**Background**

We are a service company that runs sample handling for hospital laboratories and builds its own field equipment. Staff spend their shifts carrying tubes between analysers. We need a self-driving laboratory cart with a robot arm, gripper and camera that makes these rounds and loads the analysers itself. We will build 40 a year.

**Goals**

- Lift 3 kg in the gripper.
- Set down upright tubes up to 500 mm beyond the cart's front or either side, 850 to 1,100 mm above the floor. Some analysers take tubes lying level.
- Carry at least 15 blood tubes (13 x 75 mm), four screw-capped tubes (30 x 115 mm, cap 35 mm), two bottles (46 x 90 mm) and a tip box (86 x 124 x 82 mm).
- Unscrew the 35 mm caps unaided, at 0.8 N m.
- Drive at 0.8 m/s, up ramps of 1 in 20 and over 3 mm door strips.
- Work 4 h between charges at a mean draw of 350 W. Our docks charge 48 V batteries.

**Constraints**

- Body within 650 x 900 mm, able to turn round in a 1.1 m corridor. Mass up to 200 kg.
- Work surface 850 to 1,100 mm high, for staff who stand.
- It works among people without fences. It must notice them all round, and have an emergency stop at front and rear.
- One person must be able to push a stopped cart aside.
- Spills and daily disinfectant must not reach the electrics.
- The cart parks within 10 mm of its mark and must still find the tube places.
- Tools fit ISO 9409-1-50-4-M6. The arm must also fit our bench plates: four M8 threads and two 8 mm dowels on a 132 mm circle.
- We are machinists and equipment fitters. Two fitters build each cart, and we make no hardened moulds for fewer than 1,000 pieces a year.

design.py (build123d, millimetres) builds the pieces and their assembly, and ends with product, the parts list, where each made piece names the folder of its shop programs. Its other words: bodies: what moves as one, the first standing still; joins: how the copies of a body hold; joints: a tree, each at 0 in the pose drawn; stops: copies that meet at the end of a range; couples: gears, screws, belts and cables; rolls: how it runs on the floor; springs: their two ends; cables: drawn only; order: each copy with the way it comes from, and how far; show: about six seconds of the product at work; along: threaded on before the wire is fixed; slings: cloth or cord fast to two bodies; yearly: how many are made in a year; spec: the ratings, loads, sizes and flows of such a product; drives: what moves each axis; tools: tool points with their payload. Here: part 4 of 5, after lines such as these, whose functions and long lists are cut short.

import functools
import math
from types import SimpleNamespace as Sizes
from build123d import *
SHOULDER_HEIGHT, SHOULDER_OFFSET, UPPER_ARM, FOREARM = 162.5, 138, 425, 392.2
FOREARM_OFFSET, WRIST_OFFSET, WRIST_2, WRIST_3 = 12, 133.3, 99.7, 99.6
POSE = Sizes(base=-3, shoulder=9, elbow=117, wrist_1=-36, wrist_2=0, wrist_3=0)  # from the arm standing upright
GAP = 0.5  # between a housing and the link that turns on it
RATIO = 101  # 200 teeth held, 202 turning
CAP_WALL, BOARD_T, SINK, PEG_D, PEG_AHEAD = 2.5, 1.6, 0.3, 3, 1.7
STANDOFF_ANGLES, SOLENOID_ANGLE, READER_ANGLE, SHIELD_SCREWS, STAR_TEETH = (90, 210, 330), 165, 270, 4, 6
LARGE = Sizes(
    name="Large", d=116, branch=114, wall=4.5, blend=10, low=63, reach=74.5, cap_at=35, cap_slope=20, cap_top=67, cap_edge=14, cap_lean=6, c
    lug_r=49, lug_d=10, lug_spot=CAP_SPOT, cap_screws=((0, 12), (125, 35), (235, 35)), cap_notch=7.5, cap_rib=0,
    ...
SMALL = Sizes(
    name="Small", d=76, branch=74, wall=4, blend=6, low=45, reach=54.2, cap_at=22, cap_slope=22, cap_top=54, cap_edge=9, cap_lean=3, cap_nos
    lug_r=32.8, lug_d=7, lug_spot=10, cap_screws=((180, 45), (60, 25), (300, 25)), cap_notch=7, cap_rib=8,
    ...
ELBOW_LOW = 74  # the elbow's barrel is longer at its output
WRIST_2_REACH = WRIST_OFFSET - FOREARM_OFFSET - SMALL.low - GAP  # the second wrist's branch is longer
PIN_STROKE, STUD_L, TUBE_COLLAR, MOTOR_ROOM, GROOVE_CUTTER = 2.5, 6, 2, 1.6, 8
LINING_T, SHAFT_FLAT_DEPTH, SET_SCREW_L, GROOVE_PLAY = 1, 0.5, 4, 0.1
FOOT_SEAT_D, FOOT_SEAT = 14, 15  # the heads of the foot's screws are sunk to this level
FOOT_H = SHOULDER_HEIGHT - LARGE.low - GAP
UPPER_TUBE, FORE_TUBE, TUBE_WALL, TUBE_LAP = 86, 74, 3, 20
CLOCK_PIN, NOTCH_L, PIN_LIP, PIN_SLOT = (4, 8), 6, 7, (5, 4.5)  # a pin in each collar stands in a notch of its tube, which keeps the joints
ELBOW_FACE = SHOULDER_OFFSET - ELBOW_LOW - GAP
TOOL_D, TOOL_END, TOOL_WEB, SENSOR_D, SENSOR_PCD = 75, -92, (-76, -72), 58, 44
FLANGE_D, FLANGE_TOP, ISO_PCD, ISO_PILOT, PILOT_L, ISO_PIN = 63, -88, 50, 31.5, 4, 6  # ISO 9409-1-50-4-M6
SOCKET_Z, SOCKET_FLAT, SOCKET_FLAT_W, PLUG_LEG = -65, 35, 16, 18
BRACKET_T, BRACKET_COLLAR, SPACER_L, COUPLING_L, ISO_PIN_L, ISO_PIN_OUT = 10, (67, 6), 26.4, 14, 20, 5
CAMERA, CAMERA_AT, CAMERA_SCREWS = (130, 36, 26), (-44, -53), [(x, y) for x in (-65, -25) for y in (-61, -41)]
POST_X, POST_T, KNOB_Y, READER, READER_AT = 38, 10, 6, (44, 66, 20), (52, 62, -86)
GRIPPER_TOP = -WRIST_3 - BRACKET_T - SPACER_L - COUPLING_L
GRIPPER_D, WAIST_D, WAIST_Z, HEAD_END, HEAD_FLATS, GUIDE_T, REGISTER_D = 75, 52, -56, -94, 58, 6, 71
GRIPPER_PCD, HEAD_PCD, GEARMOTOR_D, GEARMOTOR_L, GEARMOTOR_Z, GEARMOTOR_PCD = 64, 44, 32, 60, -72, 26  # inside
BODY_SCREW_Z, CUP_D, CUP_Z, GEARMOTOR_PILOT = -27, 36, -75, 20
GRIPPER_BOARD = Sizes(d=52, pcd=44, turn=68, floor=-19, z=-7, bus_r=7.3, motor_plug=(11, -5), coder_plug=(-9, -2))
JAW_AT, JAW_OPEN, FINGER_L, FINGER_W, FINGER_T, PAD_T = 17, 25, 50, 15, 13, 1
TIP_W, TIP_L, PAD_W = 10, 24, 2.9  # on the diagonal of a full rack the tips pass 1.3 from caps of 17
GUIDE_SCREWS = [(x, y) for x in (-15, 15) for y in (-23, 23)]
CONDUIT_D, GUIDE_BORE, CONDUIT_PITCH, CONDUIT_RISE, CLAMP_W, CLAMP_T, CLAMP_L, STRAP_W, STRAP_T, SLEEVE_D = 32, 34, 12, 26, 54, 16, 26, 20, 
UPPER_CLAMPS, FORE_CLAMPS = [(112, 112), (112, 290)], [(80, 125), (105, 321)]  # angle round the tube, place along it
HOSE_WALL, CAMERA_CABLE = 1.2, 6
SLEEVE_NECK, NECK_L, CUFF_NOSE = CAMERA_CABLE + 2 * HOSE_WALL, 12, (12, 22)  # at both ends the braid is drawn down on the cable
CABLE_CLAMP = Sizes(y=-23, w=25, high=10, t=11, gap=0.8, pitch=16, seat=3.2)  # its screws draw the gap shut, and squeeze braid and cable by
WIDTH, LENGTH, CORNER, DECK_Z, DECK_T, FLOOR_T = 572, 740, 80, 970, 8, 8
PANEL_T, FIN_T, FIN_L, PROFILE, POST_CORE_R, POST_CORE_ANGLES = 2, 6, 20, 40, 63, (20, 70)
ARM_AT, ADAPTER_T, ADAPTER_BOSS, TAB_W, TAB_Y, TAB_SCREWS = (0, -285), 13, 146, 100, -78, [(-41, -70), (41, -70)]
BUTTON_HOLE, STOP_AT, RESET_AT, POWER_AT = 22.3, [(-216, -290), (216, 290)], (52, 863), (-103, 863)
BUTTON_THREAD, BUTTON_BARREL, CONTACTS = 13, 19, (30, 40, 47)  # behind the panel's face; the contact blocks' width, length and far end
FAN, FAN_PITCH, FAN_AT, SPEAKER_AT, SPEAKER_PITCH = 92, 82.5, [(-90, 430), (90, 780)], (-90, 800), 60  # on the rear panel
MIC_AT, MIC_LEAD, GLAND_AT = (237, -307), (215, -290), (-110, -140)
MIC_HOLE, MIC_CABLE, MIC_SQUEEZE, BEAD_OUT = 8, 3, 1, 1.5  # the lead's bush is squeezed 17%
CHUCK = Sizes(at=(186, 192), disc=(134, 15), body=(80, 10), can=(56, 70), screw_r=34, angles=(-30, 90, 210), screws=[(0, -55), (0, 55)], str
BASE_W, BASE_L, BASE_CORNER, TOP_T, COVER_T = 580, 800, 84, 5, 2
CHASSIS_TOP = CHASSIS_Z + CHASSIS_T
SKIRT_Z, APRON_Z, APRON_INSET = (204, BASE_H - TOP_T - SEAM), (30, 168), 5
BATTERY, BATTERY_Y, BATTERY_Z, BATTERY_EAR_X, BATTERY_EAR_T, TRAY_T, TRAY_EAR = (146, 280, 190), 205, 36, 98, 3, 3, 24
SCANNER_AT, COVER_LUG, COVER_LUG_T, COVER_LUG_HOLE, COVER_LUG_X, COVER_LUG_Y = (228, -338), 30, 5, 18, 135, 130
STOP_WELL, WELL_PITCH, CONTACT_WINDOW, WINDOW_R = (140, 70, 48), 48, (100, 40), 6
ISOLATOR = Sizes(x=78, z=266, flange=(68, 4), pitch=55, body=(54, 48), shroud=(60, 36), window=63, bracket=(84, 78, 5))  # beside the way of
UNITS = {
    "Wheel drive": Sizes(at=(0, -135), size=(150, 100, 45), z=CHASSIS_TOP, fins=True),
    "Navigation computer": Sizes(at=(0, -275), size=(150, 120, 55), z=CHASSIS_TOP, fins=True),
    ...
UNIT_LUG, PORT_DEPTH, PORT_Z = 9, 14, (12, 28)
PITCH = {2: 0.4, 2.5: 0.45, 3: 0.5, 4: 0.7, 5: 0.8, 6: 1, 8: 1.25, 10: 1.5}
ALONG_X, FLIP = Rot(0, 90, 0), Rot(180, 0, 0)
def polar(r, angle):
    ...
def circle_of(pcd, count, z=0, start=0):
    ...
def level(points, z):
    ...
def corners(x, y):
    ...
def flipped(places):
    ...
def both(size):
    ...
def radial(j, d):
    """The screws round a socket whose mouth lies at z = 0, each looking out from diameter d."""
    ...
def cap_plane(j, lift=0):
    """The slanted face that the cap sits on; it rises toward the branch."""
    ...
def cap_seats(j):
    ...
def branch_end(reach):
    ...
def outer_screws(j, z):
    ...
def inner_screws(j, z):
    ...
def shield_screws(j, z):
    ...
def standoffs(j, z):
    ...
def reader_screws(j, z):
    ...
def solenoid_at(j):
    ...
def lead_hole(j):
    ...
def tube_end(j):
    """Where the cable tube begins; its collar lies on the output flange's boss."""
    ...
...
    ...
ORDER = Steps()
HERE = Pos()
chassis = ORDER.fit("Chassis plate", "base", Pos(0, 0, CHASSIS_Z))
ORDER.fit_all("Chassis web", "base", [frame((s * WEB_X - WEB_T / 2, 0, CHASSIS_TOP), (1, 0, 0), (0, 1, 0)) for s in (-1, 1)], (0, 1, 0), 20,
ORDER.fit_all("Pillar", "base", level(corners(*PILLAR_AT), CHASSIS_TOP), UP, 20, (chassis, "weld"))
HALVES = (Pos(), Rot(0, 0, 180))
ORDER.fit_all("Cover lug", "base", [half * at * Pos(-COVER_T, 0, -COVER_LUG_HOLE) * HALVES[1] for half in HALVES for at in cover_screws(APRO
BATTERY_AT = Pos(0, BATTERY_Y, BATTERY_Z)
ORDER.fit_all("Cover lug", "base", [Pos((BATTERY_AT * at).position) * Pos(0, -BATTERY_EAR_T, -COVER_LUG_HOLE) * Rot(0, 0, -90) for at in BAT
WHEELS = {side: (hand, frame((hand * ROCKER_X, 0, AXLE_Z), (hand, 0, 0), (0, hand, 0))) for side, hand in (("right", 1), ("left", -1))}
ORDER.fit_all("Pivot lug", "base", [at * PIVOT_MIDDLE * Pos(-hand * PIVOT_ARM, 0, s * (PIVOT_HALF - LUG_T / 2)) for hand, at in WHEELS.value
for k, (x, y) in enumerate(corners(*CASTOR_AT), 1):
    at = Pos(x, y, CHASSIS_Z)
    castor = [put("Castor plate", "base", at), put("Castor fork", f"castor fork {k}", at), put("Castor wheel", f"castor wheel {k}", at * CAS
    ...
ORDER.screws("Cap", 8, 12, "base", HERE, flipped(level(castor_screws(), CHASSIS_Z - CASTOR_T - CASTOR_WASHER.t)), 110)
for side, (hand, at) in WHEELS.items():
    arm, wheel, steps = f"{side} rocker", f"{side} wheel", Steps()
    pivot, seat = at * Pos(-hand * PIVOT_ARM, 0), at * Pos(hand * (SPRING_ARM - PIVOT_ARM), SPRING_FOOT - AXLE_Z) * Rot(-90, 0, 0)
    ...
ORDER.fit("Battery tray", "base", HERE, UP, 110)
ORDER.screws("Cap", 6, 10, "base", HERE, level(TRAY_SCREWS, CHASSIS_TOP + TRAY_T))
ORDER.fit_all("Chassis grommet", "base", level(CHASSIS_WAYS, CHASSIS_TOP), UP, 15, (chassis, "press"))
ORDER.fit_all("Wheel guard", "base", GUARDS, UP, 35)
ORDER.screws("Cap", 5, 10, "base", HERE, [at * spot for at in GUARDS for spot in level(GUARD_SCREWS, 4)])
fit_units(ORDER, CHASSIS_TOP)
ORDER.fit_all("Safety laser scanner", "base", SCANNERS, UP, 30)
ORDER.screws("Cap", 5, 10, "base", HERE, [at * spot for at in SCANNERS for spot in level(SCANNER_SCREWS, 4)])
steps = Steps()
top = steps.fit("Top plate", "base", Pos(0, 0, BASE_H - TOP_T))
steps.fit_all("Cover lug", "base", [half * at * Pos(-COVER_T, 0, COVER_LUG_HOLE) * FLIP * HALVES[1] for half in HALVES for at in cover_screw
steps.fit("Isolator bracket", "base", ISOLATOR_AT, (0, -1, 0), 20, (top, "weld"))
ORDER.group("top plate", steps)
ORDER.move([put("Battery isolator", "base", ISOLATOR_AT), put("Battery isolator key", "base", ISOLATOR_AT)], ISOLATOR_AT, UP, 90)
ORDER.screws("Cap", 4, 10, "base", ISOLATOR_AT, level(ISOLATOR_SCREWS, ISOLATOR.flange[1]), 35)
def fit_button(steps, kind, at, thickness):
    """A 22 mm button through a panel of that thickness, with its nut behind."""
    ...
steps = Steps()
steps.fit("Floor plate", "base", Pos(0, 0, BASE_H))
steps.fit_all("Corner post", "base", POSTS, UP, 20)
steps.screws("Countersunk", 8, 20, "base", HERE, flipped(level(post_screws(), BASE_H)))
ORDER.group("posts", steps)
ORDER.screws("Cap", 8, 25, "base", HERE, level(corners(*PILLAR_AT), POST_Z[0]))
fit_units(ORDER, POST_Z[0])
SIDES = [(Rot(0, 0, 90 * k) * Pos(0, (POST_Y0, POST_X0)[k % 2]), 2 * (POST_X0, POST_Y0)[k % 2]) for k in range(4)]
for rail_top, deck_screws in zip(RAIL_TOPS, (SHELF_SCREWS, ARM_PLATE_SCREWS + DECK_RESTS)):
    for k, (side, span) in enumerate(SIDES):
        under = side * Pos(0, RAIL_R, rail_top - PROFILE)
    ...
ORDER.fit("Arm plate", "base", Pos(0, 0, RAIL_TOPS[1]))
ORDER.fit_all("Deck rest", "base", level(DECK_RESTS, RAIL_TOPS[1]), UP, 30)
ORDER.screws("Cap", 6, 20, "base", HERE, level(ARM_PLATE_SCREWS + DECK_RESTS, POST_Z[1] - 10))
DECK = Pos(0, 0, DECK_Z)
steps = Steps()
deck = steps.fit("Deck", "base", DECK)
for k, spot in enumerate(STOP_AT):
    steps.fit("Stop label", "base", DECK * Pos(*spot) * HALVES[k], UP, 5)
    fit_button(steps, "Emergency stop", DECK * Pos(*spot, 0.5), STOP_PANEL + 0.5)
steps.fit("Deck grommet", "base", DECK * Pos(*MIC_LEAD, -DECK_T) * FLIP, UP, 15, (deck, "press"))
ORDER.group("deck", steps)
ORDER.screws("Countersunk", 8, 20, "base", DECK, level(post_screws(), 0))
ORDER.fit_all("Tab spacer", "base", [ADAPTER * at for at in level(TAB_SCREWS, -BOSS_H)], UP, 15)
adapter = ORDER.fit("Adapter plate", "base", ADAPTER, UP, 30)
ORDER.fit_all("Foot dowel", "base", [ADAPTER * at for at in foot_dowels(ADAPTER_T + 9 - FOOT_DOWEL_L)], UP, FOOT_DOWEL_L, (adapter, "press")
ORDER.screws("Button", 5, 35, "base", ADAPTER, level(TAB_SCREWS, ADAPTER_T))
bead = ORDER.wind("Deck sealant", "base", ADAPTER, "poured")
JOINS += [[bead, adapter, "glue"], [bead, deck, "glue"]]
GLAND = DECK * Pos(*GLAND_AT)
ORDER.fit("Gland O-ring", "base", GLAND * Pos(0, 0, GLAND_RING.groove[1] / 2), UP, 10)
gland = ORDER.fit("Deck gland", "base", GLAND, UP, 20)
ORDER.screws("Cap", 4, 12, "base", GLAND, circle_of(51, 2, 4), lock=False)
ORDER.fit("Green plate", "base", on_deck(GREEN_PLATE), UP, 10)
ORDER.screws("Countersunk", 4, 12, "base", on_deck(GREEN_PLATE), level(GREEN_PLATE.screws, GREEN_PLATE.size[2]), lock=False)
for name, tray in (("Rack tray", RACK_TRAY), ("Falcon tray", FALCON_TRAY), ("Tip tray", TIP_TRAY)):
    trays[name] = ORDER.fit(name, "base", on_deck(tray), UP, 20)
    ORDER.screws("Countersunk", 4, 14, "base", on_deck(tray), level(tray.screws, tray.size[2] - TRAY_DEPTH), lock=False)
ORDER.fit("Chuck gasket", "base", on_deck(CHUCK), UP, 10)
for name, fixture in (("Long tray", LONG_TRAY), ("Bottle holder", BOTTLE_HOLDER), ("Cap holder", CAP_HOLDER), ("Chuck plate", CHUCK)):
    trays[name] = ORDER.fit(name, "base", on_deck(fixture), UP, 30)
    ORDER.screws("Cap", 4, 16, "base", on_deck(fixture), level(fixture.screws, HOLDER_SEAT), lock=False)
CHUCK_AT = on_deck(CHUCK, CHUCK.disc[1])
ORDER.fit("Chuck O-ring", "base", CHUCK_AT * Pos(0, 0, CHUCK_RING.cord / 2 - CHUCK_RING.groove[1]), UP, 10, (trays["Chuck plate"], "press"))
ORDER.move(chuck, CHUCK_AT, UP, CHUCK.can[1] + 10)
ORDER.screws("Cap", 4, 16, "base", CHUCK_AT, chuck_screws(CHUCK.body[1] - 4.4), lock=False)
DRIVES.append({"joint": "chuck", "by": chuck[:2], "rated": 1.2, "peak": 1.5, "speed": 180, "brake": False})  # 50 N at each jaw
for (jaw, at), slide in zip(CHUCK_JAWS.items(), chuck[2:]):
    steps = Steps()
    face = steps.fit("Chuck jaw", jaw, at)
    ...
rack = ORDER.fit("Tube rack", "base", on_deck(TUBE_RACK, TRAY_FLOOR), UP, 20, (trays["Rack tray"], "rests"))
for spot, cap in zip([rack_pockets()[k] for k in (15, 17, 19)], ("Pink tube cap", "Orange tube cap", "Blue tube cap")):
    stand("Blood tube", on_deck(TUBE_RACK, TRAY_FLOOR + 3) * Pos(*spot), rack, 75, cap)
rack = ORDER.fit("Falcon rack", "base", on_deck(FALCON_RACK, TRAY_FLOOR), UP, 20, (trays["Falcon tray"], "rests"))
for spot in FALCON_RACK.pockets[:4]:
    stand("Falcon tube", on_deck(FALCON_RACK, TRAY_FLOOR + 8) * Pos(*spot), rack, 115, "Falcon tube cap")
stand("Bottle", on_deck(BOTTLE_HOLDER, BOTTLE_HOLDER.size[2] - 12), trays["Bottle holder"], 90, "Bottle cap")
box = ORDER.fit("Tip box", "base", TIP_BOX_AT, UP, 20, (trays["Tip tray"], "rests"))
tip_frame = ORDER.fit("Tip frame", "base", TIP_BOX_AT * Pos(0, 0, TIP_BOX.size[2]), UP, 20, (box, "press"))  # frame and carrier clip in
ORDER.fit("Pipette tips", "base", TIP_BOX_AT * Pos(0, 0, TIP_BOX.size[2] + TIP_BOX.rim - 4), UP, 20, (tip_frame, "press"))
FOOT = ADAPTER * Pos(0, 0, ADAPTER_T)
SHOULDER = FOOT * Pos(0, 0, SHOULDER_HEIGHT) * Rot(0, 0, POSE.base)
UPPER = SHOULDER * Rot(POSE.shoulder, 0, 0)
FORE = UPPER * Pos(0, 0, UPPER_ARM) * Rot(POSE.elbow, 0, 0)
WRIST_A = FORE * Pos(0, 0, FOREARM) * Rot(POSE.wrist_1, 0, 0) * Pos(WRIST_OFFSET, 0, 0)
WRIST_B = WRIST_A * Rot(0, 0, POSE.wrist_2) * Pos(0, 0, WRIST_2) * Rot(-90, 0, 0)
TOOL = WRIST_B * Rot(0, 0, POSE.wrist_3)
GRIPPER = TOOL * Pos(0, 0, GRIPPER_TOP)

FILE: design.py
UPPER_AXIS, FORE_AXIS = UPPER * Pos(SHOULDER_OFFSET, 0, 0), FORE * Pos(FOREARM_OFFSET, 0, 0)
HOUSING = {
    "base": SHOULDER,
    "shoulder": UPPER_AXIS * frame((0, 0, 0), (1, 0, 0), UP),
    "elbow": UPPER_AXIS * frame((0, 0, UPPER_ARM), (1, 0, 0), DOWN),
    "wrist 1": FORE_AXIS * frame((0, 0, FOREARM), (-1, 0, 0), DOWN),
    "wrist 2": WRIST_A * frame((0, 0, 0), DOWN, (-1, 0, 0)),
    "wrist 3": WRIST_B * Rot(0, 0, 90),
}
BRANCH = {name: HOUSING[name] * branch_end(reach) for name, reach in zip(HOUSING, (*[LARGE.reach] * 3, SMALL.reach, WRIST_2_REACH, SMALL.reach))}
FOOT_MOUTH, ELBOW_MOUTH = FOOT * Pos(0, 0, FOOT_H), FORE * branch_end(ELBOW_FACE)
STACK = {}


def drive_joint(name, j, casting, low, link, output, mouth, angle, housing_moves=False):
    """Builds one joint. link carries the housing; output is the link whose socket, at mouth, takes the output flange."""
    steps, size, rotor, star = Steps(), j.name, f"{name} rotor", f"{name} star wheel"
    at, out = HOUSING[name] * Pos(0, 0, -low), mouth * Pos(0, 0, GAP)
    rear = at * Rot(0, 0, j.shield_turn)  # the end shield and all that stands on it
    STACK[name] = (j, rear, link)
    steps.fit(casting, link, HOUSING[name])

    def ball_bearing(group, kind, z, outer, inner, seat, how="press"):
        rings = [put(f"{size} {kind} bearing outer ring", outer, at * Pos(0, 0, z)), put(f"{size} {kind} bearing inner ring", inner, at * Pos(0, 0, z))]
        group.move(rings, at, UP, 60)
        JOINS.append([rings[1], seat, how])
        return rings[0]

    motor, spindle, clutch = Steps(), Steps(), Steps()
    case = motor.fit(f"{size} motor case", link, at)
    shaft = spindle.fit(f"{size} rotor shaft", rotor, rear)
    magnets = spindle.fit(f"{size} rotor", rotor, at, UP, 60, (shaft, "glue"))
    JOINS.append([ball_bearing(motor, "rotor", j.front_at, link, rotor, shaft), case, "press"])
    motor.fit(f"{size} snap ring", link, at * Pos(0, 0, case_groove(j)[1]), UP, 50, (case, "snap"))
    stator = [put(f"{size} stator", link, at), put(f"{size} stator windings", link, at)]
    motor.move(stator, at)
    JOINS.append([stator[0], case, "glue"])
    motor.group(rotor, spindle, at, UP, 85)
    ball_bearing(motor, "rotor", j.rear_at, link, rotor, shaft)
    motor.fit(f"{size} wave washer", link, at * Pos(0, 0, j.rear_at + j.bearing[2]), UP, 30)
    shield = motor.fit(f"{size} end shield", link, rear, UP, 35)
    motor.fit(f"{size} lead grommet", link, rear * lead_hole(j), UP, 15, (shield, "press"))
    motor.screws("Cap", j.shield_m, j.shield_l, link, rear, shield_screws(j, j.shield_top))
    motor.fit(f"{size} motor encoder ring", rotor, at, UP, 30, (shaft, "glue"))
    motor.fit(f"{size} motor encoder reader", link, rear)
    motor.screws("Cap", 2, 6, link, rear, reader_screws(j, j.shield_top + 2))
    motor.move([put(f"{size} brake solenoid", link, rear * solenoid_at(j)), put(f"{size} brake pin", f"{name} brake pin", rear * solenoid_at(j))], at)
    lower, upper, plate, spring, clip = (rear * Pos(0, 0, z) for z in clutch_levels(j))
    hub = clutch.fit(f"{size} brake hub", rotor, rear, join=(shaft, "glue"))  # retaining compound
    clutch.fit(f"{size} brake lining", rotor, lower, UP, 20)
    wheel = clutch.fit(f"{size} brake star wheel", star, rear, UP, 20)
    lining = clutch.fit(f"{size} brake lining", rotor, upper, UP, 20)
    clutch.fit(f"{size} pressure plate", rotor, plate, UP, 20)
    clutch.fit(f"{size} clutch spring", rotor, spring, UP, 20)
    clutch.fit(f"{size} clutch circlip", rotor, clip * Rot(0, 0, 90), UP, 20, (hub, "snap"))
    motor.group(f"{name} clutch", clutch, at, UP, 30)
    motor.fit("Set screw, thread lock", rotor, rear * hub_screw(j, 2 * (shaft_flat(j)[0] + SET_SCREW_L)), UP, 30)
    steps.group(f"{name} motor", motor, at, DOWN, 120)

    steps.fit(f"{size} flexspline", link, at, DOWN, 40)
    steps.fit(f"{size} shaft spacer", rotor, at, DOWN, 40)
    wave = steps.fit(f"{size} wave generator", rotor, at, DOWN, 20, (shaft, "press"))  # the press backs up the shaft's other end, through the brake hub
    steps.move([put(f"{size} output bearing outer ring", link, at), put(f"{size} output bearing inner ring", output, out)], at, DOWN, 35)
    steps.screws("Cap", j.m, j.outer_l, link, at, outer_screws(j, j.outer[0]))
    spline = steps.fit(f"{size} circular spline", output, out, DOWN, 20)
    stem = Steps()
    flange = stem.fit(f"{size} output flange", output, out)
    stem.fit(f"{size} lip seal", output, out * Pos(0, 0, j.plate[1] - j.seal[2]), UP, 10, (flange, "press"))
    tube = stem.fit(f"{size} cable tube", output, out, DOWN, 125, (flange, "glue"))
    steps.group(f"{name} output", stem, at, DOWN, 125)
    steps.screws("Cap", j.m, j.inner_l, output, out, inner_screws(j, j.plate[0]))

    ball_bearing(steps, "tube", tube_bearing_at(j), rotor, output, tube, "glue")
    steps.fit(f"{size} output encoder ring", output, out, UP, 50, (tube, "glue"))
    steps.fit_all(f"{size} standoff", link, [rear * spot for spot in standoffs(j, j.shield_top)])
    electronics = Steps()
    board = electronics.fit(f"{size} drive board", link, rear * Pos(0, 0, j.board_at))
    electronics.fit(f"{size} output encoder reader", link, rear, DOWN, 10, (board, "solder"))
    electronics.fit(f"{size} board grommet", link, rear * Pos(0, 0, j.board_at + BOARD_T), UP, 10, (board, "press"))
    steps.group(f"{name} board", electronics, at, UP, 40)
    steps.screws("Cap", j.standoff_m, 6, link, rear, standoffs(j, j.board_at + BOARD_T))

    on, moves = (output, link) if housing_moves else (link, output)
    joint(name, "hinge", on, moves, at, range=[-360 - angle, 360 - angle])  # the arm's own range; with the conduit on, the controller is set to less
    joint(rotor, "hinge", link, rotor, at)
    joint(f"{name} clutch", "hinge", rotor, star, at, holds_by=[lining, wheel])
    joint(f"{name} brake", "slide", link, f"{name} brake pin", rear * solenoid_at(j), range=[0, PIN_STROKE])  # a spring inside the solenoid throws the pin when the power is cut
    COUPLES.append({"follows": rotor, "drive": name, "ratio": -RATIO if housing_moves else RATIO, "between": [wave, spline], "unit": True})
    DRIVES.append({"joint": name, "by": [stator[0], magnets], "rated": j.rated, "peak": j.peak, "speed": 180, "brake": True})
    return steps


def close_socket(steps, j, link, mouth):
    steps.screws("Countersunk", j.radial_m, j.radial_l, link, mouth, radial(j, j.groove - 2 * SINK), 40 if j is LARGE else 12)
    steps.wind(f"{j.name} band", link, mouth, "opened")


ORDER.fit("Foot", "base", FOOT, UP, 20)
ORDER.screws("Cap", 8, 55, "base", FOOT, foot_screws(FOOT_SEAT), 12)
ORDER.group("base joint", drive_joint("base", LARGE, "Shoulder housing", LARGE.low, "shoulder", "base", FOOT_MOUTH, POSE.base, True), FOOT_MOUTH, UP, 30)
close_socket(ORDER, LARGE, "base", FOOT_MOUTH)
ORDER.group("shoulder joint", drive_joint("shoulder", LARGE, "Shoulder housing", LARGE.low, "upper arm", "shoulder", BRANCH["base"], POSE.shoulder, True), BRANCH["base"], UP, 30)
close_socket(ORDER, LARGE, "shoulder", BRANCH["base"])
steps = Steps()
tube = upper_tube = steps.fit("Upper arm tube", "upper arm", UPPER_AXIS)
for end in ("shoulder", "elbow"):
    pinned = Steps()
    collar = pinned.fit("Upper arm collar", "upper arm", BRANCH[end], join=(tube, "glue"))
    pinned.fit("Clocking pin", "upper arm", BRANCH[end] * UPPER_PIN * Pos(0, 0, -4), UP, 30, (collar, "press"))
    steps.group(f"{end} collar", pinned, BRANCH[end], DOWN, 30)
ORDER.group("upper arm tube", steps, BRANCH["shoulder"], UP, 30)
close_socket(ORDER, LARGE, "upper arm", BRANCH["shoulder"])
ORDER.group("elbow joint", drive_joint("elbow", LARGE, "Elbow housing", ELBOW_LOW, "upper arm", "forearm", ELBOW_MOUTH, POSE.elbow), BRANCH["elbow"], DOWN, 30)
close_socket(ORDER, LARGE, "upper arm", BRANCH["elbow"])
steps = Steps()
bend = steps.fit("Forearm elbow", "forearm", FORE)
pinned, at = Steps(), FORE * ELBOW_COLLAR
collar = pinned.fit("Forearm collar", "forearm", at, join=(bend, "glue"))
pinned.fit_all("Clocking pin", "forearm", [at * spot * Pos(0, 0, -4) for spot in (FORE_PIN, ELBOW_PIN * FLIP)], UP, 30, (collar, "press"))
steps.group("forearm collar", pinned, at, UP, 20)
fore_tube = steps.fit("Forearm tube", "forearm", FORE_AXIS, UP, 30, (collar, "glue"))
pinned = Steps()
collar = pinned.fit("Wrist collar", "forearm", BRANCH["wrist 1"], join=(fore_tube, "glue"))
pinned.fit("Clocking pin", "forearm", BRANCH["wrist 1"] * WRIST_PIN * Pos(0, 0, TUBE_WALL - CLOCK_PIN[1]), UP, 15, (collar, "press"))
steps.group("wrist collar", pinned, BRANCH["wrist 1"], DOWN, 30)
ORDER.group("forearm", steps, ELBOW_MOUTH, DOWN, 30)
close_socket(ORDER, LARGE, "forearm", ELBOW_MOUTH)
ORDER.group("wrist 1 joint", drive_joint("wrist 1", SMALL, "Wrist housing", SMALL.low, "forearm", "wrist 1", BRANCH["wrist 2"], -POSE.wrist_1), BRANCH["wrist 1"], DOWN, 20)
close_socket(ORDER, SMALL, "forearm", BRANCH["wrist 1"])
ORDER.group("wrist 2 joint", drive_joint("wrist 2", SMALL, "Long wrist housing", SMALL.low, "wrist 1", "wrist 2", BRANCH["wrist 3"], -POSE.wrist_2), BRANCH["wrist 2"], DOWN, 20)
close_socket(ORDER, SMALL, "wrist 1", BRANCH["wrist 2"])
ORDER.group("wrist 3 joint", drive_joint("wrist 3", SMALL, "Wrist housing", SMALL.low, "wrist 2", "tool", TOOL * TOOL_MOUTH, POSE.wrist_3), BRANCH["wrist 3"], DOWN, 20)
close_socket(ORDER, SMALL, "wrist 2", BRANCH["wrist 3"])

# ---- Tool
steps = Steps()
steps.fit("Tool housing", "tool", TOOL)
steps.fit("Force sensor", "tool", TOOL, DOWN, 25)
steps.screws("Cap", 4, 10, "tool", TOOL, circle_of(SENSOR_PCD, 4, TOOL_WEB[1], 45))
flange = steps.fit("Tool flange", "tool", TOOL, DOWN, 15)
steps.screws("Cap", 4, 12, "tool", TOOL, flange_screws(FLANGE_TOP - 6))
tool_socket = steps.fit("Tool socket", "tool", TOOL * TOOL_SOCKET, UP, 15)
ORDER.group("tool flange", steps, TOOL, DOWN, 20)
close_socket(ORDER, SMALL, "tool", TOOL * TOOL_MOUTH)
for name, (j, _, link) in STACK.items():  # the caps go on once the cables are plugged in from board to board
    ORDER.fit(f"{j.name} cap gasket", link, HOUSING[name] * cap_plane(j).location, way(Rot(0, j.cap_slope, 0)), 50)
    ORDER.fit(f"{j.name} cap", link, HOUSING[name])
    for seat, length in cap_seats(j):
        ORDER.screws("Cap", 3, length, link, HOUSING[name], [seat])
steps = Steps()
bracket = steps.fit("Camera bracket", "tool", TOOL)
dowel = steps.fit("Flange dowel", "tool", TOOL * iso_pin(BRACKET_Z[0] - ISO_PIN_OUT), UP, 25, (bracket, "press"))
camera = steps.fit("Camera", "tool", TOOL, DOWN, 10)
steps.screws("Cap", 3, 12, "tool", TOOL, level(CAMERA_SCREWS, BRACKET_Z[1] - 3.5))
CAMERA_PLUG = TOOL * Pos(CAMERA_AT[0] + CAMERA[0] / 2, CAMERA_AT[1], BRACKET_Z[0] - CAMERA[2] / 2) * ALONG_X
steps.fit("Camera socket", "tool", CAMERA_PLUG, UP, 10)
steps.fit("Post dowel", "tool", TOOL * POST_PIN * Pos(0, 0, -5.5), UP, 15, (bracket, "press"))
reader = Steps()
reader.fit("Reader post", "tool", TOOL)
reader.fit("Code reader", "tool", TOOL, (0, 1, 0), 10)
reader.screws("Cap", 3, 20, "tool", TOOL, [at * Pos(0, 0, 14) for at in READER_SCREWS], lock=False)
steps.group("code reader", reader, TOOL, (1, 0, 0), 15)
steps.fit("Reader knob", "tool", TOOL * KNOB_AT * Pos(0, 0, POST_T), UP, 22)
spacer = steps.fit("Tool spacer", "tool", TOOL, DOWN, 30, (dowel, "press"))  # on their dowels the three go to the flange as one
dowel = steps.fit("Flange dowel", "tool", TOOL * iso_pin(SPACER_Z[0] - ISO_PIN_OUT), DOWN, 25, (spacer, "press"))
coupling = steps.fit("Gripper coupling", "tool", TOOL, DOWN, 20, (dowel, "press"))
steps.fit("Coupling grommet", "tool", TOOL * COUPLING_LEAD, UP, 24, (coupling, "press"))
ORDER.group("camera", steps, TOOL, DOWN, 30)
ORDER.screws("Cap", 6, 50, "tool", TOOL, iso_screws(GRIPPER_TOP + 9))
ORDER.fit("Tool plug", "tool", TOOL * TOOL_SOCKET, UP, 15, (tool_socket, "press"))  # pushed in, and locked by its screw ring
steps = Steps()
steps.fit("Gripper body", "tool", GRIPPER)
motor = [put("Gripper gearmotor", "tool", GRIPPER * Pos(0, 0, GEARMOTOR_Z)), put("Gripper gearmotor shaft", "pinion", GRIPPER * Pos(0, 0, GEARMOTOR_Z))]
steps.move(motor, GRIPPER, UP, 100)
steps.screws("Cap", 3, 8, "tool", GRIPPER, gearmotor_screws(CUP_Z))
steps.fit_all("Board spacer", "tool", [GRIPPER * at for at in gripper_board_screws(GRIPPER_BOARD.floor)])
BOARD_AT = GRIPPER * Pos(0, 0, GRIPPER_BOARD.z) * Rot(0, 0, GRIPPER_BOARD.turn)
steps.fit("Gripper board", "tool", BOARD_AT, UP, 15)
steps.screws("Cap", 2.5, 20, "tool", GRIPPER, gripper_board_screws(GRIPPER_BOARD.z + BOARD_T))
ORDER.group("gripper body", steps, TOOL, DOWN, 20)
ORDER.screws("Cap", 4, 40, "tool", GRIPPER, flipped(circle_of(GRIPPER_PCD, 4, BODY_SCREW_Z)))
ORDER.fit("Gripper head", "tool", GRIPPER, DOWN, 45)
ORDER.screws("Cap", 4, 40, "tool", GRIPPER, flipped(circle_of(HEAD_PCD, 4, HEAD_END + 6)))
pinion = ORDER.fit("Pinion", "pinion", GRIPPER, DOWN, 25)
ORDER.fit("Set screw, thread lock", "pinion", GRIPPER * PINION_SCREW, UP, 40)
JAWS = {"right jaw": GRIPPER * Pos(JAW_AT, 0), "left jaw": GRIPPER * Rot(0, 0, 180) * Pos(JAW_AT, 0)}
racks = [ORDER.fit("Jaw rack", jaw, at, DOWN, 15) for jaw, at in JAWS.items()]
guide = ORDER.fit("Jaw guide", "tool", GRIPPER, DOWN, 15)
ORDER.screws("Countersunk", 3, 12, "tool", GRIPPER, flipped(level(GUIDE_SCREWS, HEAD_END - GUIDE_T)))
PER_DEGREE = math.radians(PITCH_R)
joint("grip", "hinge", "tool", "pinion", GRIPPER, range=[(JAW_AT - JAW_OPEN) / PER_DEGREE, JAW_AT / PER_DEGREE])
DRIVES.append({"joint": "grip", "by": motor, "rated": 2.4, "peak": 3.4, "speed": 480, "brake": True})  # without power, the motor's brake keeps the grip
for (jaw, at), rack in zip(JAWS.items(), racks):
    steps = Steps()
    finger = steps.fit("Finger", jaw, at)
    steps.fit_all("Finger pad", jaw, [at * frame((PAD_T, y, FINGER_TIP + TIP_L / 2 - 0.5), (-1, 0, 0), (0, 1, 0)) for y in both(TIP_W - PAD_W - 0.1)], UP, 5, (finger, "glue"))
    ORDER.group(f"{jaw} finger", steps, TOOL, DOWN, 10)
    ORDER.screws("Cap", 3, 12, jaw, at, flipped(level(FINGER_SCREWS, FINGER_FOOT)))
    joint(jaw, "slide", "tool", jaw, at, (1, 0, 0), range=[-JAW_AT, JAW_OPEN - JAW_AT])
    COUPLES.append({"follows": jaw, "drive": "grip", "ratio": -PER_DEGREE, "between": [rack, pinion]})
    STOPS += [{"joint": jaw, "at": end, "between": [rack, guide]} for end in (-JAW_AT, JAW_OPEN - JAW_AT)]

# ---- Conduit
# From the deck to the first clip it is 890 long. With the base between -135 and 225 and the shoulder between -60 and 120, which covers the deck and all
#   that lies ahead and beside the cart, it needs 700 at most in bends of radius 65; the controller's safety limits are set to those angles.
# It is clamped on the upper arm and glides through both guides on the forearm. The wrist draws what it needs from the loop at the elbow,
#   which has 300 to give: the wrist's farthest pose takes 90, and half a turn round the tool about 200 more.
#   From the first clip to the cuff it is one length; it is drawn as two that meet in the first guide
CLAMPS, saddles = [], []
for link, axis, tube, d, size, spots in (("upper arm", UPPER_AXIS, upper_tube, UPPER_TUBE, "Upper arm", UPPER_CLAMPS), ("forearm", FORE_AXIS, fore_tube, FORE_TUBE, "Forearm", FORE_CLAMPS)):
    for angle, along in spots:
        at = axis * Rot(0, 0, angle) * Pos(0, 0, along)
        saddles.append(ORDER.fit(f"{size} saddle", link, at, (1, 0, 0), 20))
        strap = ORDER.wind(f"{size} strap", link, at)
        JOINS += [[strap, tube, "tie"], [strap, saddles[-1], "tie"]]  # drawn tight and closed by hook and loop
        CLAMPS.append((link, at * Pos(d / 2 + CONDUIT_RISE, 0)))
CUFF = TOOL * frame((-60, -105, -111), (0.8, 0, -0.6), (0, 1, 0))
SLEEVE_END = TOOL * CLAMP_AT * Pos(SLEEVE_NECK / 2, 0, CABLE_CLAMP.high / 2)
BASE_LOOP = [GLAND * Pos(0, 0, 17), (-112, -117, 1046), (-120, -48, 1058), (-122, 28, 1016), (-85, 98, 989), (-10, 104, 989), (36, 42, 1005), (48, -45, 1048), (72, -135, 1100),
             point(UPPER_AXIS, -34, 92, 2), point(UPPER_AXIS, -28, 72, 62), CLAMPS[0][1]]  # its slack lies on the free middle of the deck
ELBOW_LOOP = [CLAMPS[0][1], CLAMPS[1][1], *[point(UPPER, *p) for p in ((98, 71, 331), (62, 77, 340), (22, 68, 323), (-16, 43, 304), (-38, 11, 275), (-21, -24, 242), (38, -56, 239), (94, -77, 283), (110, -86, 350))],
              *[point(FORE, *p) for p in ((97, 18, 86), (58, 55, 77))], CLAMPS[2][1]]
WRIST_LOOP = [CLAMPS[2][1], CLAMPS[3][1], *[point(FORE, *p) for p in ((3, 80, 405), (13, 86, 478), (27, 80, 533), (40, 64, 585))], CUFF]
SLEEVE = [CUFF * Pos(0, 0, CUFF_NOSE[0]), *[point(TOOL, *p) for p in ((-15, -100, -137), (24, -88, -142), (50, -54, -138))], SLEEVE_END]
loops = [ORDER.wind("Base conduit", "upper arm", HERE, "threaded"), put("Elbow conduit", "upper arm", HERE), put("Wrist conduit", "forearm", HERE)]
ORDER.append({"put": loops[1:], "in_place": "threaded"})
clips = []
for link, at in CLAMPS:
    clips.append(ORDER.fit("Conduit clip" if link == "upper arm" else "Conduit guide", link, at, (1, 0, 0), 25))
    ORDER.fit_all("Clamp screw", link, [at * spot for spot in clamp_screws(16.8)], UP, 28)
sleeve = ORDER.wind("Cable sleeve", "tool", HERE, "threaded")
cuff = ORDER.wind("Conduit cuff", "tool", CUFF, "opened")
holder = ORDER.fit("Cable clamp", "tool", TOOL, (1, 0, 0), 20)
ORDER.screws("Cap", 3, 16, "tool", TOOL, cable_clamp_screws(CABLE_CLAMP.gap + CABLE_CLAMP.t - CABLE_CLAMP.seat))
JOINS += [[loops[0], gland, "clamp"], [loops[0], clips[0], "clamp"], *[[loops[1], clip, "clamp"] for clip in clips[:2]], [cuff, loops[2], "press"], [cuff, sleeve, "press"], [holder, sleeve, "clamp"]]
SLINGS = [[loops[0], "base", "upper arm"], [loops[1], "upper arm", "forearm"], [loops[2], "forearm", "tool"]]

ORDER.fit("Microphone", "base", DECK * Pos(*MIC_AT), UP, 20, (deck, "glue"))

# ---- Panels and covers
PANELS = [side * frame((0, CORNER, 0), (0, 1, 0), (-1, 0, 0)) for side, _ in SIDES]  # rear, left, front, right

for name, at, (_, span) in zip(("Rear panel", "Side panel", "Front panel", "Side panel"), PANELS, SIDES):
    steps = Steps()
    steps.fit(name, "base", at)
    if name == "Front panel":
        steps.fit("Reset label", "base", at * Pos(*RESET_AT), UP, 5)
        fit_button(steps, "Reset", at * Pos(*RESET_AT, 1.5), PANEL_T + 1.5)
        fit_button(steps, "Power", at * Pos(*POWER_AT), PANEL_T)
    if name == "Rear panel":
        steps.fit_all("Fan", "base", [at * Pos(*spot, -PANEL_T) for spot in FAN_AT], DOWN, 10)
        steps.fit("Loudspeaker", "base", at * Pos(*SPEAKER_AT, -PANEL_T), DOWN, 10)
        steps.screws("Button", 4, 10, "base", at, [Pos(*spot) * hole for spot in FAN_AT for hole in level(corners(FAN_PITCH / 2, FAN_PITCH / 2), 0)], lock=False)
        steps.screws("Button", 4, 8, "base", at * Pos(*SPEAKER_AT), level(corners(SPEAKER_PITCH / 2, SPEAKER_PITCH / 2), 0))
    if len(steps) > 1:
        ORDER.group(name.lower(), steps, at, UP, 60)
    else:
        ORDER.move(steps[0]["put"], at, UP, 10)
    ORDER.screws("Flanged", 5, 8, "base", at, level(panel_screws(span), 0))
ORDER.fit("Battery", "base", BATTERY_AT, (0, 1, 0), 340)
ORDER.screws("Cap", 5, 8, "base", BATTERY_AT, BATTERY_SCREWS)
for half, end in zip(HALVES, ("Front", "Rear")):
    steps = Steps()
    skirt = steps.fit(f"{end} skirt", "base", half)
    steps.fit_all("Light strip", "base", [half * frame((s * BASE_W / 2, STRIP_Y, STRIP_Z), (s, 0, 0), (0, 1, 0)) for s in (-1, 1)], UP, 5, (skirt, "glue"))
    if end == "Front":
        recess = Steps()
        well = recess.fit("Stop well", "base", WELL_AT)
        recess.fit_all("Insert", "base", [WELL_AT * at for at in level(WELL_SCREWS, 0)], UP, 10, (well, "press"))  # melted in
        fit_button(recess, "Emergency stop", WELL_FLOOR, 3)
        fit_button(recess, "Brake release", WELL_FLOOR * Pos(WELL_PITCH, 0), 3)
        recess.fit("Service socket", "base", WELL_FLOOR * Pos(-WELL_PITCH, 0), UP, 40)
        recess.fit("Button nut", "base", WELL_FLOOR * Pos(-WELL_PITCH, 0, -3), DOWN, 35)
        steps.group("stop well", recess, WELL_AT, DOWN, 10)
        steps.screws("Button", 4, 8, "base", WELL_AT, level(WELL_SCREWS, COVER_T))
    ORDER.group(f"{end.lower()} skirt", steps, half, (0, -1, 0), 410)
    ORDER.screws("Button", 5, 8, "base", half, [at * ALONG_X for at in cover_screws(0, SKIRT_SCREW_Z)])
    steps = Steps()
    steps.fit(f"{end} apron", "base", half)
    if end == "Rear":
        at = half * CONTACT_AT
        insulator = steps.fit("Charging block", "base", at, DOWN, 10)
        steps.fit_all("Charging contact", "base", [at * Pos(x, 0, COVER_T) for x in both(50)], UP, 10, (insulator, "press"))  # sold captive and sprung in their block
        steps.screws("Button", 4, 10, "base", at, level(CONTACT_SCREWS, COVER_T), lock=False)
        ORDER.group("rear apron", steps, half, (0, -1, 0), 410)
    else:
        ORDER.move(steps[0]["put"], half, (0, -1, 0), 410)
    ORDER.screws("Button", 5, 8, "base", half, [at * ALONG_X for at in cover_screws(APRON_INSET, APRON_SCREW_Z)])


# ---------------------------------------------------------------- Cables but for the conduit and the tool's leads
# 48 V, 50 A: battery -> two-pole isolator, whose key is turned and drawn from outside at the rear -> main fuse in the power box, and from there three ways, each with its own fuse:
#   two contactors in series -> power stages of the wheel drive 30 A and of the arm 15 A; a relay that the power button latches -> converter 6 A;
#   a relay that shuts only in the dock -> charging block 20 A, so that its contacts are dead elsewhere
# 24 V, 10 A: converter -> safety controller and through it the scanners, vision and navigation computers, router, fans, and the logic of arm controller
#   and wheel drive, which so stays on in every stop; the computers feed camera, reader, microphone, speaker and lights, the arm controller the chuck (1 A)
# Wheel motors: 15 A peak each from the wheel drive, with encoder and brake in the same cable; while the button in the base is latched, the brakes are off and the wheel drive is barred, so that one person can push the cart
# Navigation: each scanner sends its ranges to the navigation computer by Ethernet; the router joins that, the arm, the vision computer and the safety controller
# Arm: 48 V and the bus run from the arm controller through every hollow joint, board to board, as six loose cores that wind round each other as a joint turns:
#   two for each pole and two for the bus. Each drive board has the bridge for its motor, the output for its brake solenoid and the inputs for both encoders
#   Large joints: bus 2 x 0.75 mm2 on Micro-Fit (2 x 8.5 A) behind the arm's 15 A fuse; motor 16 A peak, 1.5 mm2 on MR30 (30 A peak)
#   Wrists: bus 2 x 0.5 mm2 on Pico-Lock 2.0 (2 x 5 A) with a 10 A fuse on each board; motor 7 A peak, 0.5 mm2 on Micro-Fit (8.5 A)
#   A wrist's inlet has eight ways, the outer two empty, and its outlet six, so that the leads can't be swapped
#   The bus plugs lie flat under the caps. Each is keyed, and its contacts go into their shell after the cores are threaded; the shells are not drawn
# Tool: the force sensor's electronics give 24 V 1.5 A and RS-485 to the tool socket, the coupling, the gripper board, and from that the motor, its encoder and its brake
# Protective stop: a scanner's two channels -> safety controller -> stop inputs of wheel drive and arm controller. Both brake under power and go on when the field is clear.
#   The wheel encoders' speed comes back by the same cable and chooses the field, so that the cart can creep up to an analyser
# Emergency stop: three buttons, two channels each -> safety controller -> the same inputs, and half a second later the contactor coils; the blue button resets it
def on(body, at, *spots):
    return [(body, (at * Pos(*spot)).position) for spot in spots]


def cable(d, colour, *stretches):
    """Straight runs between corners, each corner rounded to three diameters."""
    bodies, spots = zip(*[corner for stretch in stretches for corner in stretch])
    ways = [(b - a).normalized() for a, b in zip(spots, spots[1:])]
    through = [(bodies[0], spots[0], ways[0])]
    for k in range(1, len(spots) - 1):
        lead = max(3.05 * d * math.tan(math.radians(ways[k - 1].get_angle(ways[k]) / 2)), 0.5)
        through += [(bodies[k], spots[k] - ways[k - 1] * lead, ways[k - 1]), (bodies[k], spots[k] + ways[k] * lead, ways[k])]
    through.append((bodies[-1], spots[-1], ways[-1]))
    lay(d, colour, through)


def lay(d, colour, through):
    CABLES.append({"d": d, "finish": f"{colour} rubber", "through": [[body, [round(v, 2) for v in at], [round(v, 4) for v in along]] for body, at, along in through]})


def loom(d, colours, *stretches):
    """Loose cores that lie round one way."""
    bodies, spots = zip(*[corner for stretch in stretches for corner in stretch])
    ways = [(b - a).normalized() for a, b in zip(spots, spots[1:])]
    start, r = Plane(spots[0], z_dir=ways[0]), 0.52 * d / math.sin(math.pi / len(colours))
    for k, colour in enumerate(colours):
        core = [start.from_local_coords(polar(r, 360 * k / len(colours)))]
        for spot, before, after in zip(spots[1:], ways, ways[1:] + ways[-1:]):  # each core turns in the plane that halves the corner
            core.append(core[-1] + before * ((spot - core[-1]).dot(before + after) / before.dot(before + after)))
        cable(d, colour, zip(bodies, core))


def port(name, k):
    """The k-th plug from the middle of a unit's row, entered from above."""
    unit = UNITS[name]
    return unit.at[0] + 12 * k, unit.at[1] + unit.size[1] / 2 + PORT_DEPTH / 2 + 1, unit.z + PORT_Z[1]


def wire(d, colour, *spots):
    """A cable in the cart. A number in place of a point: straight up or down from the point before to that level, or from that level to the last point."""
    points = [spots[0]]
    for k, spot in enumerate(spots[1:], 1):
        points.append(spot if isinstance(spot, tuple) else (*(spots[-1] if k == len(spots) - 2 else points[-1])[:2], spot))
    cable(d, colour, on("base", HERE, *points))


POWER, DRIVE, NAVIGATION, ARM, VISION, SAFETY, CONVERTER, ROUTER = (functools.partial(port, name) for name in (
    "Main contactors", "Wheel drive", "Navigation computer", "Arm controller", "Vision computer", "Safety controller", "Converter", "Router"))
PLUG_Y, PLUG_Z = BATTERY_Y + BATTERY[1] / 2 - 45, BATTERY_Z + BATTERY[2] + 10
for s, colour in ((1, "red"), (-1, "black")):
    x, y, low, high = ISOLATOR.x - 12 * s, ISOLATOR_AT.position.Y - ISOLATOR.body[1], ISOLATOR.z - 12, ISOLATOR.z + 12
    wire(5, colour, (6 * s, PLUG_Y, PLUG_Z), (6 * s, 248 + 8 * s, PLUG_Z), (x, 248 + 8 * s, low), (x, y, low))
    wire(5, colour, (x, y, high), (x, 170 + 40 * s, high), (6 * s, 105 + 40 * s, PLUG_Z + 8 - 8 * s), PLUG_Z + 8 - 8 * s, POWER(s / 2))
    x, y, z = CHASSIS_WAYS[2][0] + 3 * s, CHASSIS_WAYS[2][1], 90 + 4 * s
    wire(5, colour, (x - 50, BASE_L / 2 - APRON_INSET - COVER_T - 20, z), (x - 40, 356, z), (x, 352, z), (x, y, z), 226 + 4 * s, 226 + 4 * s, POWER(3.5 - s / 2))
wire(7, "orange", POWER(-1.5), 236, 236, DRIVE(-1.5))
wire(7, "orange", POWER(-2.5), 262, (-30, -30, 262), 400, 400, ARM(-2.5))
wire(6, "orange", POWER(2), 250, (*RISERS[0], 250), 680, (RISERS[0][0], 120, 680), (*CONVERTER(-1)[:2], 680), CONVERTER(-1))
wire(5, "yellow", POWER(-3.5), 274, (*RISERS[10], 274), 745, 745, SAFETY(4))
for side, (x, y) in zip(WHEELS, CHASSIS_WAYS[1::-1]):
    s = math.copysign(1, x)
    cable(6, "orange", on(f"{side} rocker", HERE, (x, -31, AXLE_Z), (x, y, AXLE_Z)), on("base", HERE, (x, y, 215), (*DRIVE(3 * s)[:2], 215), DRIVE(3 * s)))
wire(5, "grey", DRIVE(0), 214, 214, NAVIGATION(0))
wire(5, "blue", NAVIGATION(2), 284, (24, -40, 284), (*RISERS[2], 284), 700, 700, ROUTER(-2))
wire(5, "grey", NAVIGATION(3), 274, (36, -50, 274), (*RISERS[4], 274), 690, 690, CONVERTER(-3))
for sx, sy in corners(1, 1):
    y, z = -sy * (STRIP_Y + 110), 268 + 2 * sy
    for core, colour in ((-0.85, "red"), (0.85, "black")):
        wire(1.6, colour, NAVIGATION(sx * 4.5 + sy * 0.3 + core / 10), z + core, (sx * 80, y, z + core), (sx * 250, y, z + core), (sx * 262, y, STRIP_Z + core), (sx * BASE_W / 2, y, STRIP_Z + core))
wire(5, "yellow", (SCANNER_AT[0] - 42, SCANNER_AT[1], CHASSIS_TOP + 20), (96, SCANNER_AT[1], CHASSIS_TOP + 20), 256, (96, -60, 256), (*RISERS[6], 256), 755, 755, SAFETY(3))
wire(5, "yellow", (42 - SCANNER_AT[0], -SCANNER_AT[1], CHASSIS_TOP + 20), (-140, -SCANNER_AT[1], CHASSIS_TOP + 20), 262, (-95, -SCANNER_AT[1], 262), (-70, 60, 262), (*RISERS[7], 262), 765, 765, SAFETY(2))
SCANNER_PORT = (SCANNER_AT[0] - 41.2, SCANNER_AT[1] + 8, CHASSIS_TOP + 30)
wire(5, "blue", SCANNER_PORT, (104, *SCANNER_PORT[1:]), 240, (60, -250, 240), 240, NAVIGATION(1))
wire(5, "blue", (-SCANNER_PORT[0], -SCANNER_PORT[1], SCANNER_PORT[2]), (-132, -SCANNER_PORT[1], SCANNER_PORT[2]), 246, (-100, 312, 246), (-100, -170, 246), 246, NAVIGATION(-1.5))
WELL_Z = sum(SKIRT_Z) / 2
wire(4, "yellow", tuple(point(WELL_FLOOR, z=-CONTACTS[2])), (0, -40, WELL_Z), (*RISERS[9], WELL_Z), 775, 775, SAFETY(1))
wire(4, "black", tuple(point(WELL_FLOOR, WELL_PITCH, z=-CONTACTS[2])), (WELL_PITCH, -270, WELL_Z), (18, -230, WELL_Z + 6), (18, -130, WELL_Z + 6), (*DRIVE(2)[:2], 228), DRIVE(2))
wire(5, "blue", tuple(point(WELL_FLOOR, -WELL_PITCH, z=-30)), (-WELL_PITCH, -250, WELL_Z), WELL_Z, NAVIGATION(-3))
wire(5, "yellow", DRIVE(5), 236, (*RISERS[15], 236), 815, 815, SAFETY(5))
wire(5, "blue", SAFETY(-5), 668, (-120, 200, 668), (0, 300, 668), (80, 310, 668), 668, ROUTER(-1))
wire(4, "grey", CONVERTER(3), 656, (*RISERS[5], 656), 530, 530, ARM(9))
wire(4, "grey", CONVERTER(4), 648, (*RISERS[8], 648), 224, 224, DRIVE(1))
wire(4, "grey", tuple(point(CHUCK_AT, z=-CHUCK.can[1])), 850, (*RISERS[14], 850), 540, 540, ARM(0))
for k, (x, y) in enumerate(STOP_AT):
    wire(4, "yellow", (x, y, DECK_Z + 0.5 - CONTACTS[2]), 830 + 10 * k, 830 + 10 * k, SAFETY(-3 + 2 * k))
wire(4, "yellow", tuple(point(PANELS[2], *RESET_AT, 1.5 - CONTACTS[2])), (RESET_AT[0], -270, RESET_AT[1]), RESET_AT[1], SAFETY(-2))
wire(4, "black", tuple(point(PANELS[2], *POWER_AT, -CONTACTS[2])), (POWER_AT[0], -270, POWER_AT[1]), (-40, -60, 820), (*RISERS[11], 820), 296, 296, POWER(-4.3))
wire(5, "yellow", ARM(2), 520, (*RISERS[12], 520), 785, 785, SAFETY(0))
wire(5, "blue", ARM(4), 510, (*RISERS[3], 510), 712, 712, ROUTER(-3))
wire(5, "blue", VISION(7), 724, 724, ROUTER(-4))
wire(5, "grey", CONVERTER(-4), 734, 734, VISION(6))
wire(4, "grey", CONVERTER(-5), 795, 795, SAFETY(-4))
wire(4, "grey", CONVERTER(2), 680, 680, ROUTER(2))
FAN_LEADS = [point(PANELS[0], x - FAN / 2, z, -PANEL_T - 12) for x, z in FAN_AT]
wire(3, "black", CONVERTER(0), 670, (*RISERS[1], 670), FAN_LEADS[0][2], (170, 300, FAN_LEADS[0][2]), (170, *FAN_LEADS[0][1:]), tuple(FAN_LEADS[0]))
wire(3, "black", CONVERTER(1), FAN_LEADS[1][2], (0, *FAN_LEADS[1][1:]), tuple(FAN_LEADS[1]))
SPEAKER_LEAD = point(PANELS[0], *SPEAKER_AT, -PANEL_T - 32)
wire(3, "black", VISION(5), SPEAKER_AT[1] + 8, (SPEAKER_LEAD[0], 300, SPEAKER_LEAD[2]), tuple(SPEAKER_LEAD))
wire(MIC_CABLE, "black", VISION(4), 880, 880, (*MIC_LEAD, DECK_Z))


# Each joint: through its tube to its board, and from its board round the motor into its branch
def to_board(name, output):
    """From the output flange up the tube, and over the board into the mouth of its plug."""
    j, at, link = STACK[name]
    top, (x, y, _) = j.board_at + BOARD_T, j.tube_plug
    over = [(0, 0, 6), (x + 3 * j.core, y, j.plug_z)] if j is LARGE else [(0, 0, 6.5), (0, -15, 5), (x, -15, j.plug_z), (x, y - 5, j.plug_z)]
    return on(output, at, (0, 0, tube_end(j))) + on(link, at * Pos(0, 0, top), *over)


def from_board(name):
    """From the board's other plug out over its edge and down beside the motor, to the middle of the branch."""
    j, at, link = STACK[name]
    top, middle, (plug, angle) = j.board_at + BOARD_T + j.plug_z, ELBOW_LOW if name == "elbow" else j.low, j.branch_plug
    r = (j.board_d / 2 + j.d / 2 - j.wall) / 2 + 0.4
    under_lug = [(r, angle, 94), (r, angle / 2, (94 + middle) / 2)] * (j is LARGE)
    spots = [(plug + 3 * j.core, angle, top), (r, angle, top + 1.5), *under_lug, (r, -j.shield_turn, middle)]
    return on(link, at, *[(*polar(r, angle), z) for r, angle, z in spots]) + on(link, BRANCH[name], (0, 0, 6))


BUS = ("red", "red", "black", "black", "white", "blue")
loom(LARGE.core, BUS, on("base", HERE, ARM(-1), (*ARM(-1)[:2], 560), (*ARM_RISER, 560), (*ARM_RISER, 900), (*ARM_AT, 900)), to_board("base", "base"))
loom(LARGE.core, BUS, from_board("base")[:-1], to_board("shoulder", "shoulder"))
loom(LARGE.core, BUS, from_board("shoulder"), from_board("elbow")[::-1])
loom(SMALL.core, BUS, to_board("elbow", "forearm")[::-1], on("forearm", FORE, (FOREARM_OFFSET + 18, 0, 0), (FOREARM_OFFSET, 0, 40)), from_board("wrist 1")[::-1])
loom(SMALL.core, BUS, to_board("wrist 1", "wrist 1")[::-1], from_board("wrist 2")[-2::-1])
loom(SMALL.core, BUS, to_board("wrist 2", "wrist 2")[::-1], from_board("wrist 3")[-2::-1])
loom(SMALL.core, BUS, to_board("wrist 3", "tool")[::-1], on("tool", TOOL, (0, 0, TOOL_WEB[0] + 3)))
for j, at, link in STACK.values():
    hole, past_star, (x, y) = polar(j.lead.r, j.lead.angle), polar(j.star[0] + 3.6, j.lead.angle), j.motor_plug
    plug = [(*past_star, j.board_at - 3.5), (x, y - 6, j.board_at - 3.5)] if j is LARGE else [(*past_star, j.board_at)]
    loom(j.lead.core, ("red", "yellow", "blue"), on(link, at, (*hole, j.stack[1] + j.winding), (*hole, j.shield_top + 3), (*past_star, j.star[2] - 2), *plug))
    cable(1.2, "blue", on(link, at * Rot(0, 0, SOLENOID_ANGLE), *[(j.solenoid[0] + j.solenoid[1] / 3, 0, z) for z in (j.shield_top + j.solenoid[2], j.board_at)]))
    cable(1.5, "white", on(link, at * Rot(0, 0, READER_ANGLE), (j.motor_ring[0] / 2 + 9, 0, j.motor_ring[2] + 1), (j.coder_plug_r, 0, j.star[2] - 1), (j.coder_plug_r, 0, j.board_at)))

# The tool: sensor to socket, plug to coupling, coupling to the gripper's board, board to motor
cable(2, "grey", on("tool", TOOL, (0, -6, TOOL_WEB[0] + 3), (0, -6, SOCKET_Z), (0, 7 - SOCKET_FLAT, SOCKET_Z)))
WRAP = [(*polar(r, angle), z) for r, angle, z in ((42, -40, -94), *[(39, a, -93.3) for a in range(-10, 91, 20)], (40.5, 110, -92), *[(41, a, -89) for a in range(130, 291, 20)], (47, -45, -88))]  # the lead's spare length goes once round the flange
cable(4, "black", on("tool", TOOL, (0, -SOCKET_FLAT - 18, SOCKET_Z - PLUG_LEG), (0, -SOCKET_FLAT - 18, -96), *WRAP, (39, -42, -112)), on("tool", TOOL * COUPLING_LEAD, (0, 0, 15), (0, 0, -24)))
cable(2, "grey", on("tool", TOOL * COUPLING_LEAD, (0, 0, -24), (0, 0, GRIPPER_BOARD.bus_r - GRIPPER_D / 2)), on("tool", BOARD_AT, (0, -GRIPPER_BOARD.bus_r, BOARD_T)))
# The motor's leads lie in a loop round it, long enough to plug them in with the board lifted out
(x, y), rim = GRIPPER_BOARD.motor_plug, GEARMOTOR_D / 2 - 1
loom(1, ("red", "yellow", "blue"), on("tool", BOARD_AT, *[(*polar(r, a), -9.5) for r, a in ((rim, 190), (24, 220), (24, 260))], (x, -21, -1.5), (x, y - 4, -1.5)))
x, y = GRIPPER_BOARD.coder_plug
cable(1.6, "white", on("tool", BOARD_AT, *[(*polar(r, a), -6.5) for r, a in ((rim, -15), (20, -40), (19, -85))], (x, -18, -1.5), (x, y - 3, -1.5)))


def along(stops, bodies, step=45):
    """Points down the middle of a length of conduit; it changes body halfway."""
    path = run(*stops)
    count = round(path.length / step)
    return [(bodies[2 * k > count], path @ (k / count), path % (k / count)) for k in range(1, count + 1)]


# One cable serves camera and reader; it forks where it leaves the sleeve
wire(CAMERA_CABLE, "black", VISION(-2), 890, (*GLAND_AT, 890), (*GLAND_AT, DECK_Z))
lay(CAMERA_CABLE, "black", [("base", GLAND.position, UP), *along(BASE_LOOP, ("base", "upper arm")), *along(ELBOW_LOOP, ("upper arm", "forearm")), *along(WRIST_LOOP, ("forearm", "tool")), *along(SLEEVE, ("tool", "tool"), 12)])
cable(4, "black", on("tool", SLEEVE_END, (0, 0, 0), (0, 0, 16.6)), on("tool", TOOL, (64, 10, -81), (64, READER_AT[1] - READER[1] / 2, -81)))
cable(3, "black", on("tool", SLEEVE_END, (0, 0, 0), (0, 0, 12)), on("tool", TOOL, (54, -45, -86)), on("tool", CAMERA_PLUG, (0, 0, 24), (0, 0, 11)))

# ---------------------------------------------------------------- Materials and bought parts
def made(material, finish, *names, **more):
    for name in names:
        PIECES[name] = {"folder": name.lower().replace(" ", "_"), "material": material, "finish": finish, **more}


def bought(name, unit, material, finish, grams, **more):
    PIECES[name] = {"bought": unit, "material": material, "finish": finish, "grams": grams, **more}


def threads(places, m, depth, male=False, pitch=None):
    return [{"male": male, "d": m, "pitch": pitch or PITCH[m], "from": point(at), "to": point(at, z=-depth)} for at in places]


ALU, CAST, STEEL, SHEET = "aluminium 6061-T6", "aluminium A356", "mild steel S235", "aluminium 5052-H32"
GREY, BLUE, GREEN, BLACK = "#8c8882 paint", "#123f66 paint", "#435658 paint", "#1b1b1d paint"
made(CAST, GREY, "Shoulder housing", "Elbow housing", "Wrist housing", "Long wrist housing", "Forearm elbow")
made(ALU, "aluminium", "Foot", "Upper arm collar", "Forearm collar", "Wrist collar", "Tool housing", "Tool flange", "Tool spacer", "Finger", "Adapter plate", "Arm plate", "Deck rest")
made(ALU, "#ececec paint", "Upper arm tube", "Forearm tube")
made(ALU, BLACK, "Camera bracket", "Reader post", "Gripper coupling", "Gripper body", "Gripper head", "Jaw guide", "Chuck jaw", "Floor plate")
made(ALU, "#55642a paint", "Green plate")
made("alloy steel 42CrMo4", "steel", "Pinion", "Jaw rack")
made("rubber NBR", "black rubber", "Finger pad", "Chuck pad")
made("PA12", "black plastic", "Upper arm saddle", "Forearm saddle", "Conduit clip", "Conduit guide", "Cable clamp", "Stop well", "Wheel guard")
made("acetal (POM)", "#48484a plastic", "Falcon rack")
made("aluminium 6063-T6", GREEN, "Corner post")
made("aluminium 6063-T6", "aluminium", "End rail", "Side rail")
made(SHEET, GREEN, "Front panel", "Side panel", "Rear panel")
made(SHEET, BLACK, "Front skirt", "Rear skirt", "Front apron", "Rear apron")
made("galvanised steel DX51D", "zinc steel", "Shelf")
made("phenolic laminate", "white plastic", "Deck")
made("acetal (POM)", "black plastic", "Long tray", "Rack tray", "Falcon tray", "Tip tray", "Bottle holder", "Cap holder")
made("acetal (POM)", "white plastic", "Chuck plate", "Tube rack")
made(STEEL, BLACK, "Chassis plate", "Chassis web", "Pillar", "Top plate", "Cover lug", "Pivot lug", "Isolator bracket")
made(STEEL, "zinc steel", "Right rocker", "Left rocker", "Pivot hub", "Battery tray", "Spring seat", "Rebound sleeve")
made("steel C45", "steel", "Pivot pin")
made("spring steel", "steel", "Wheel spring")
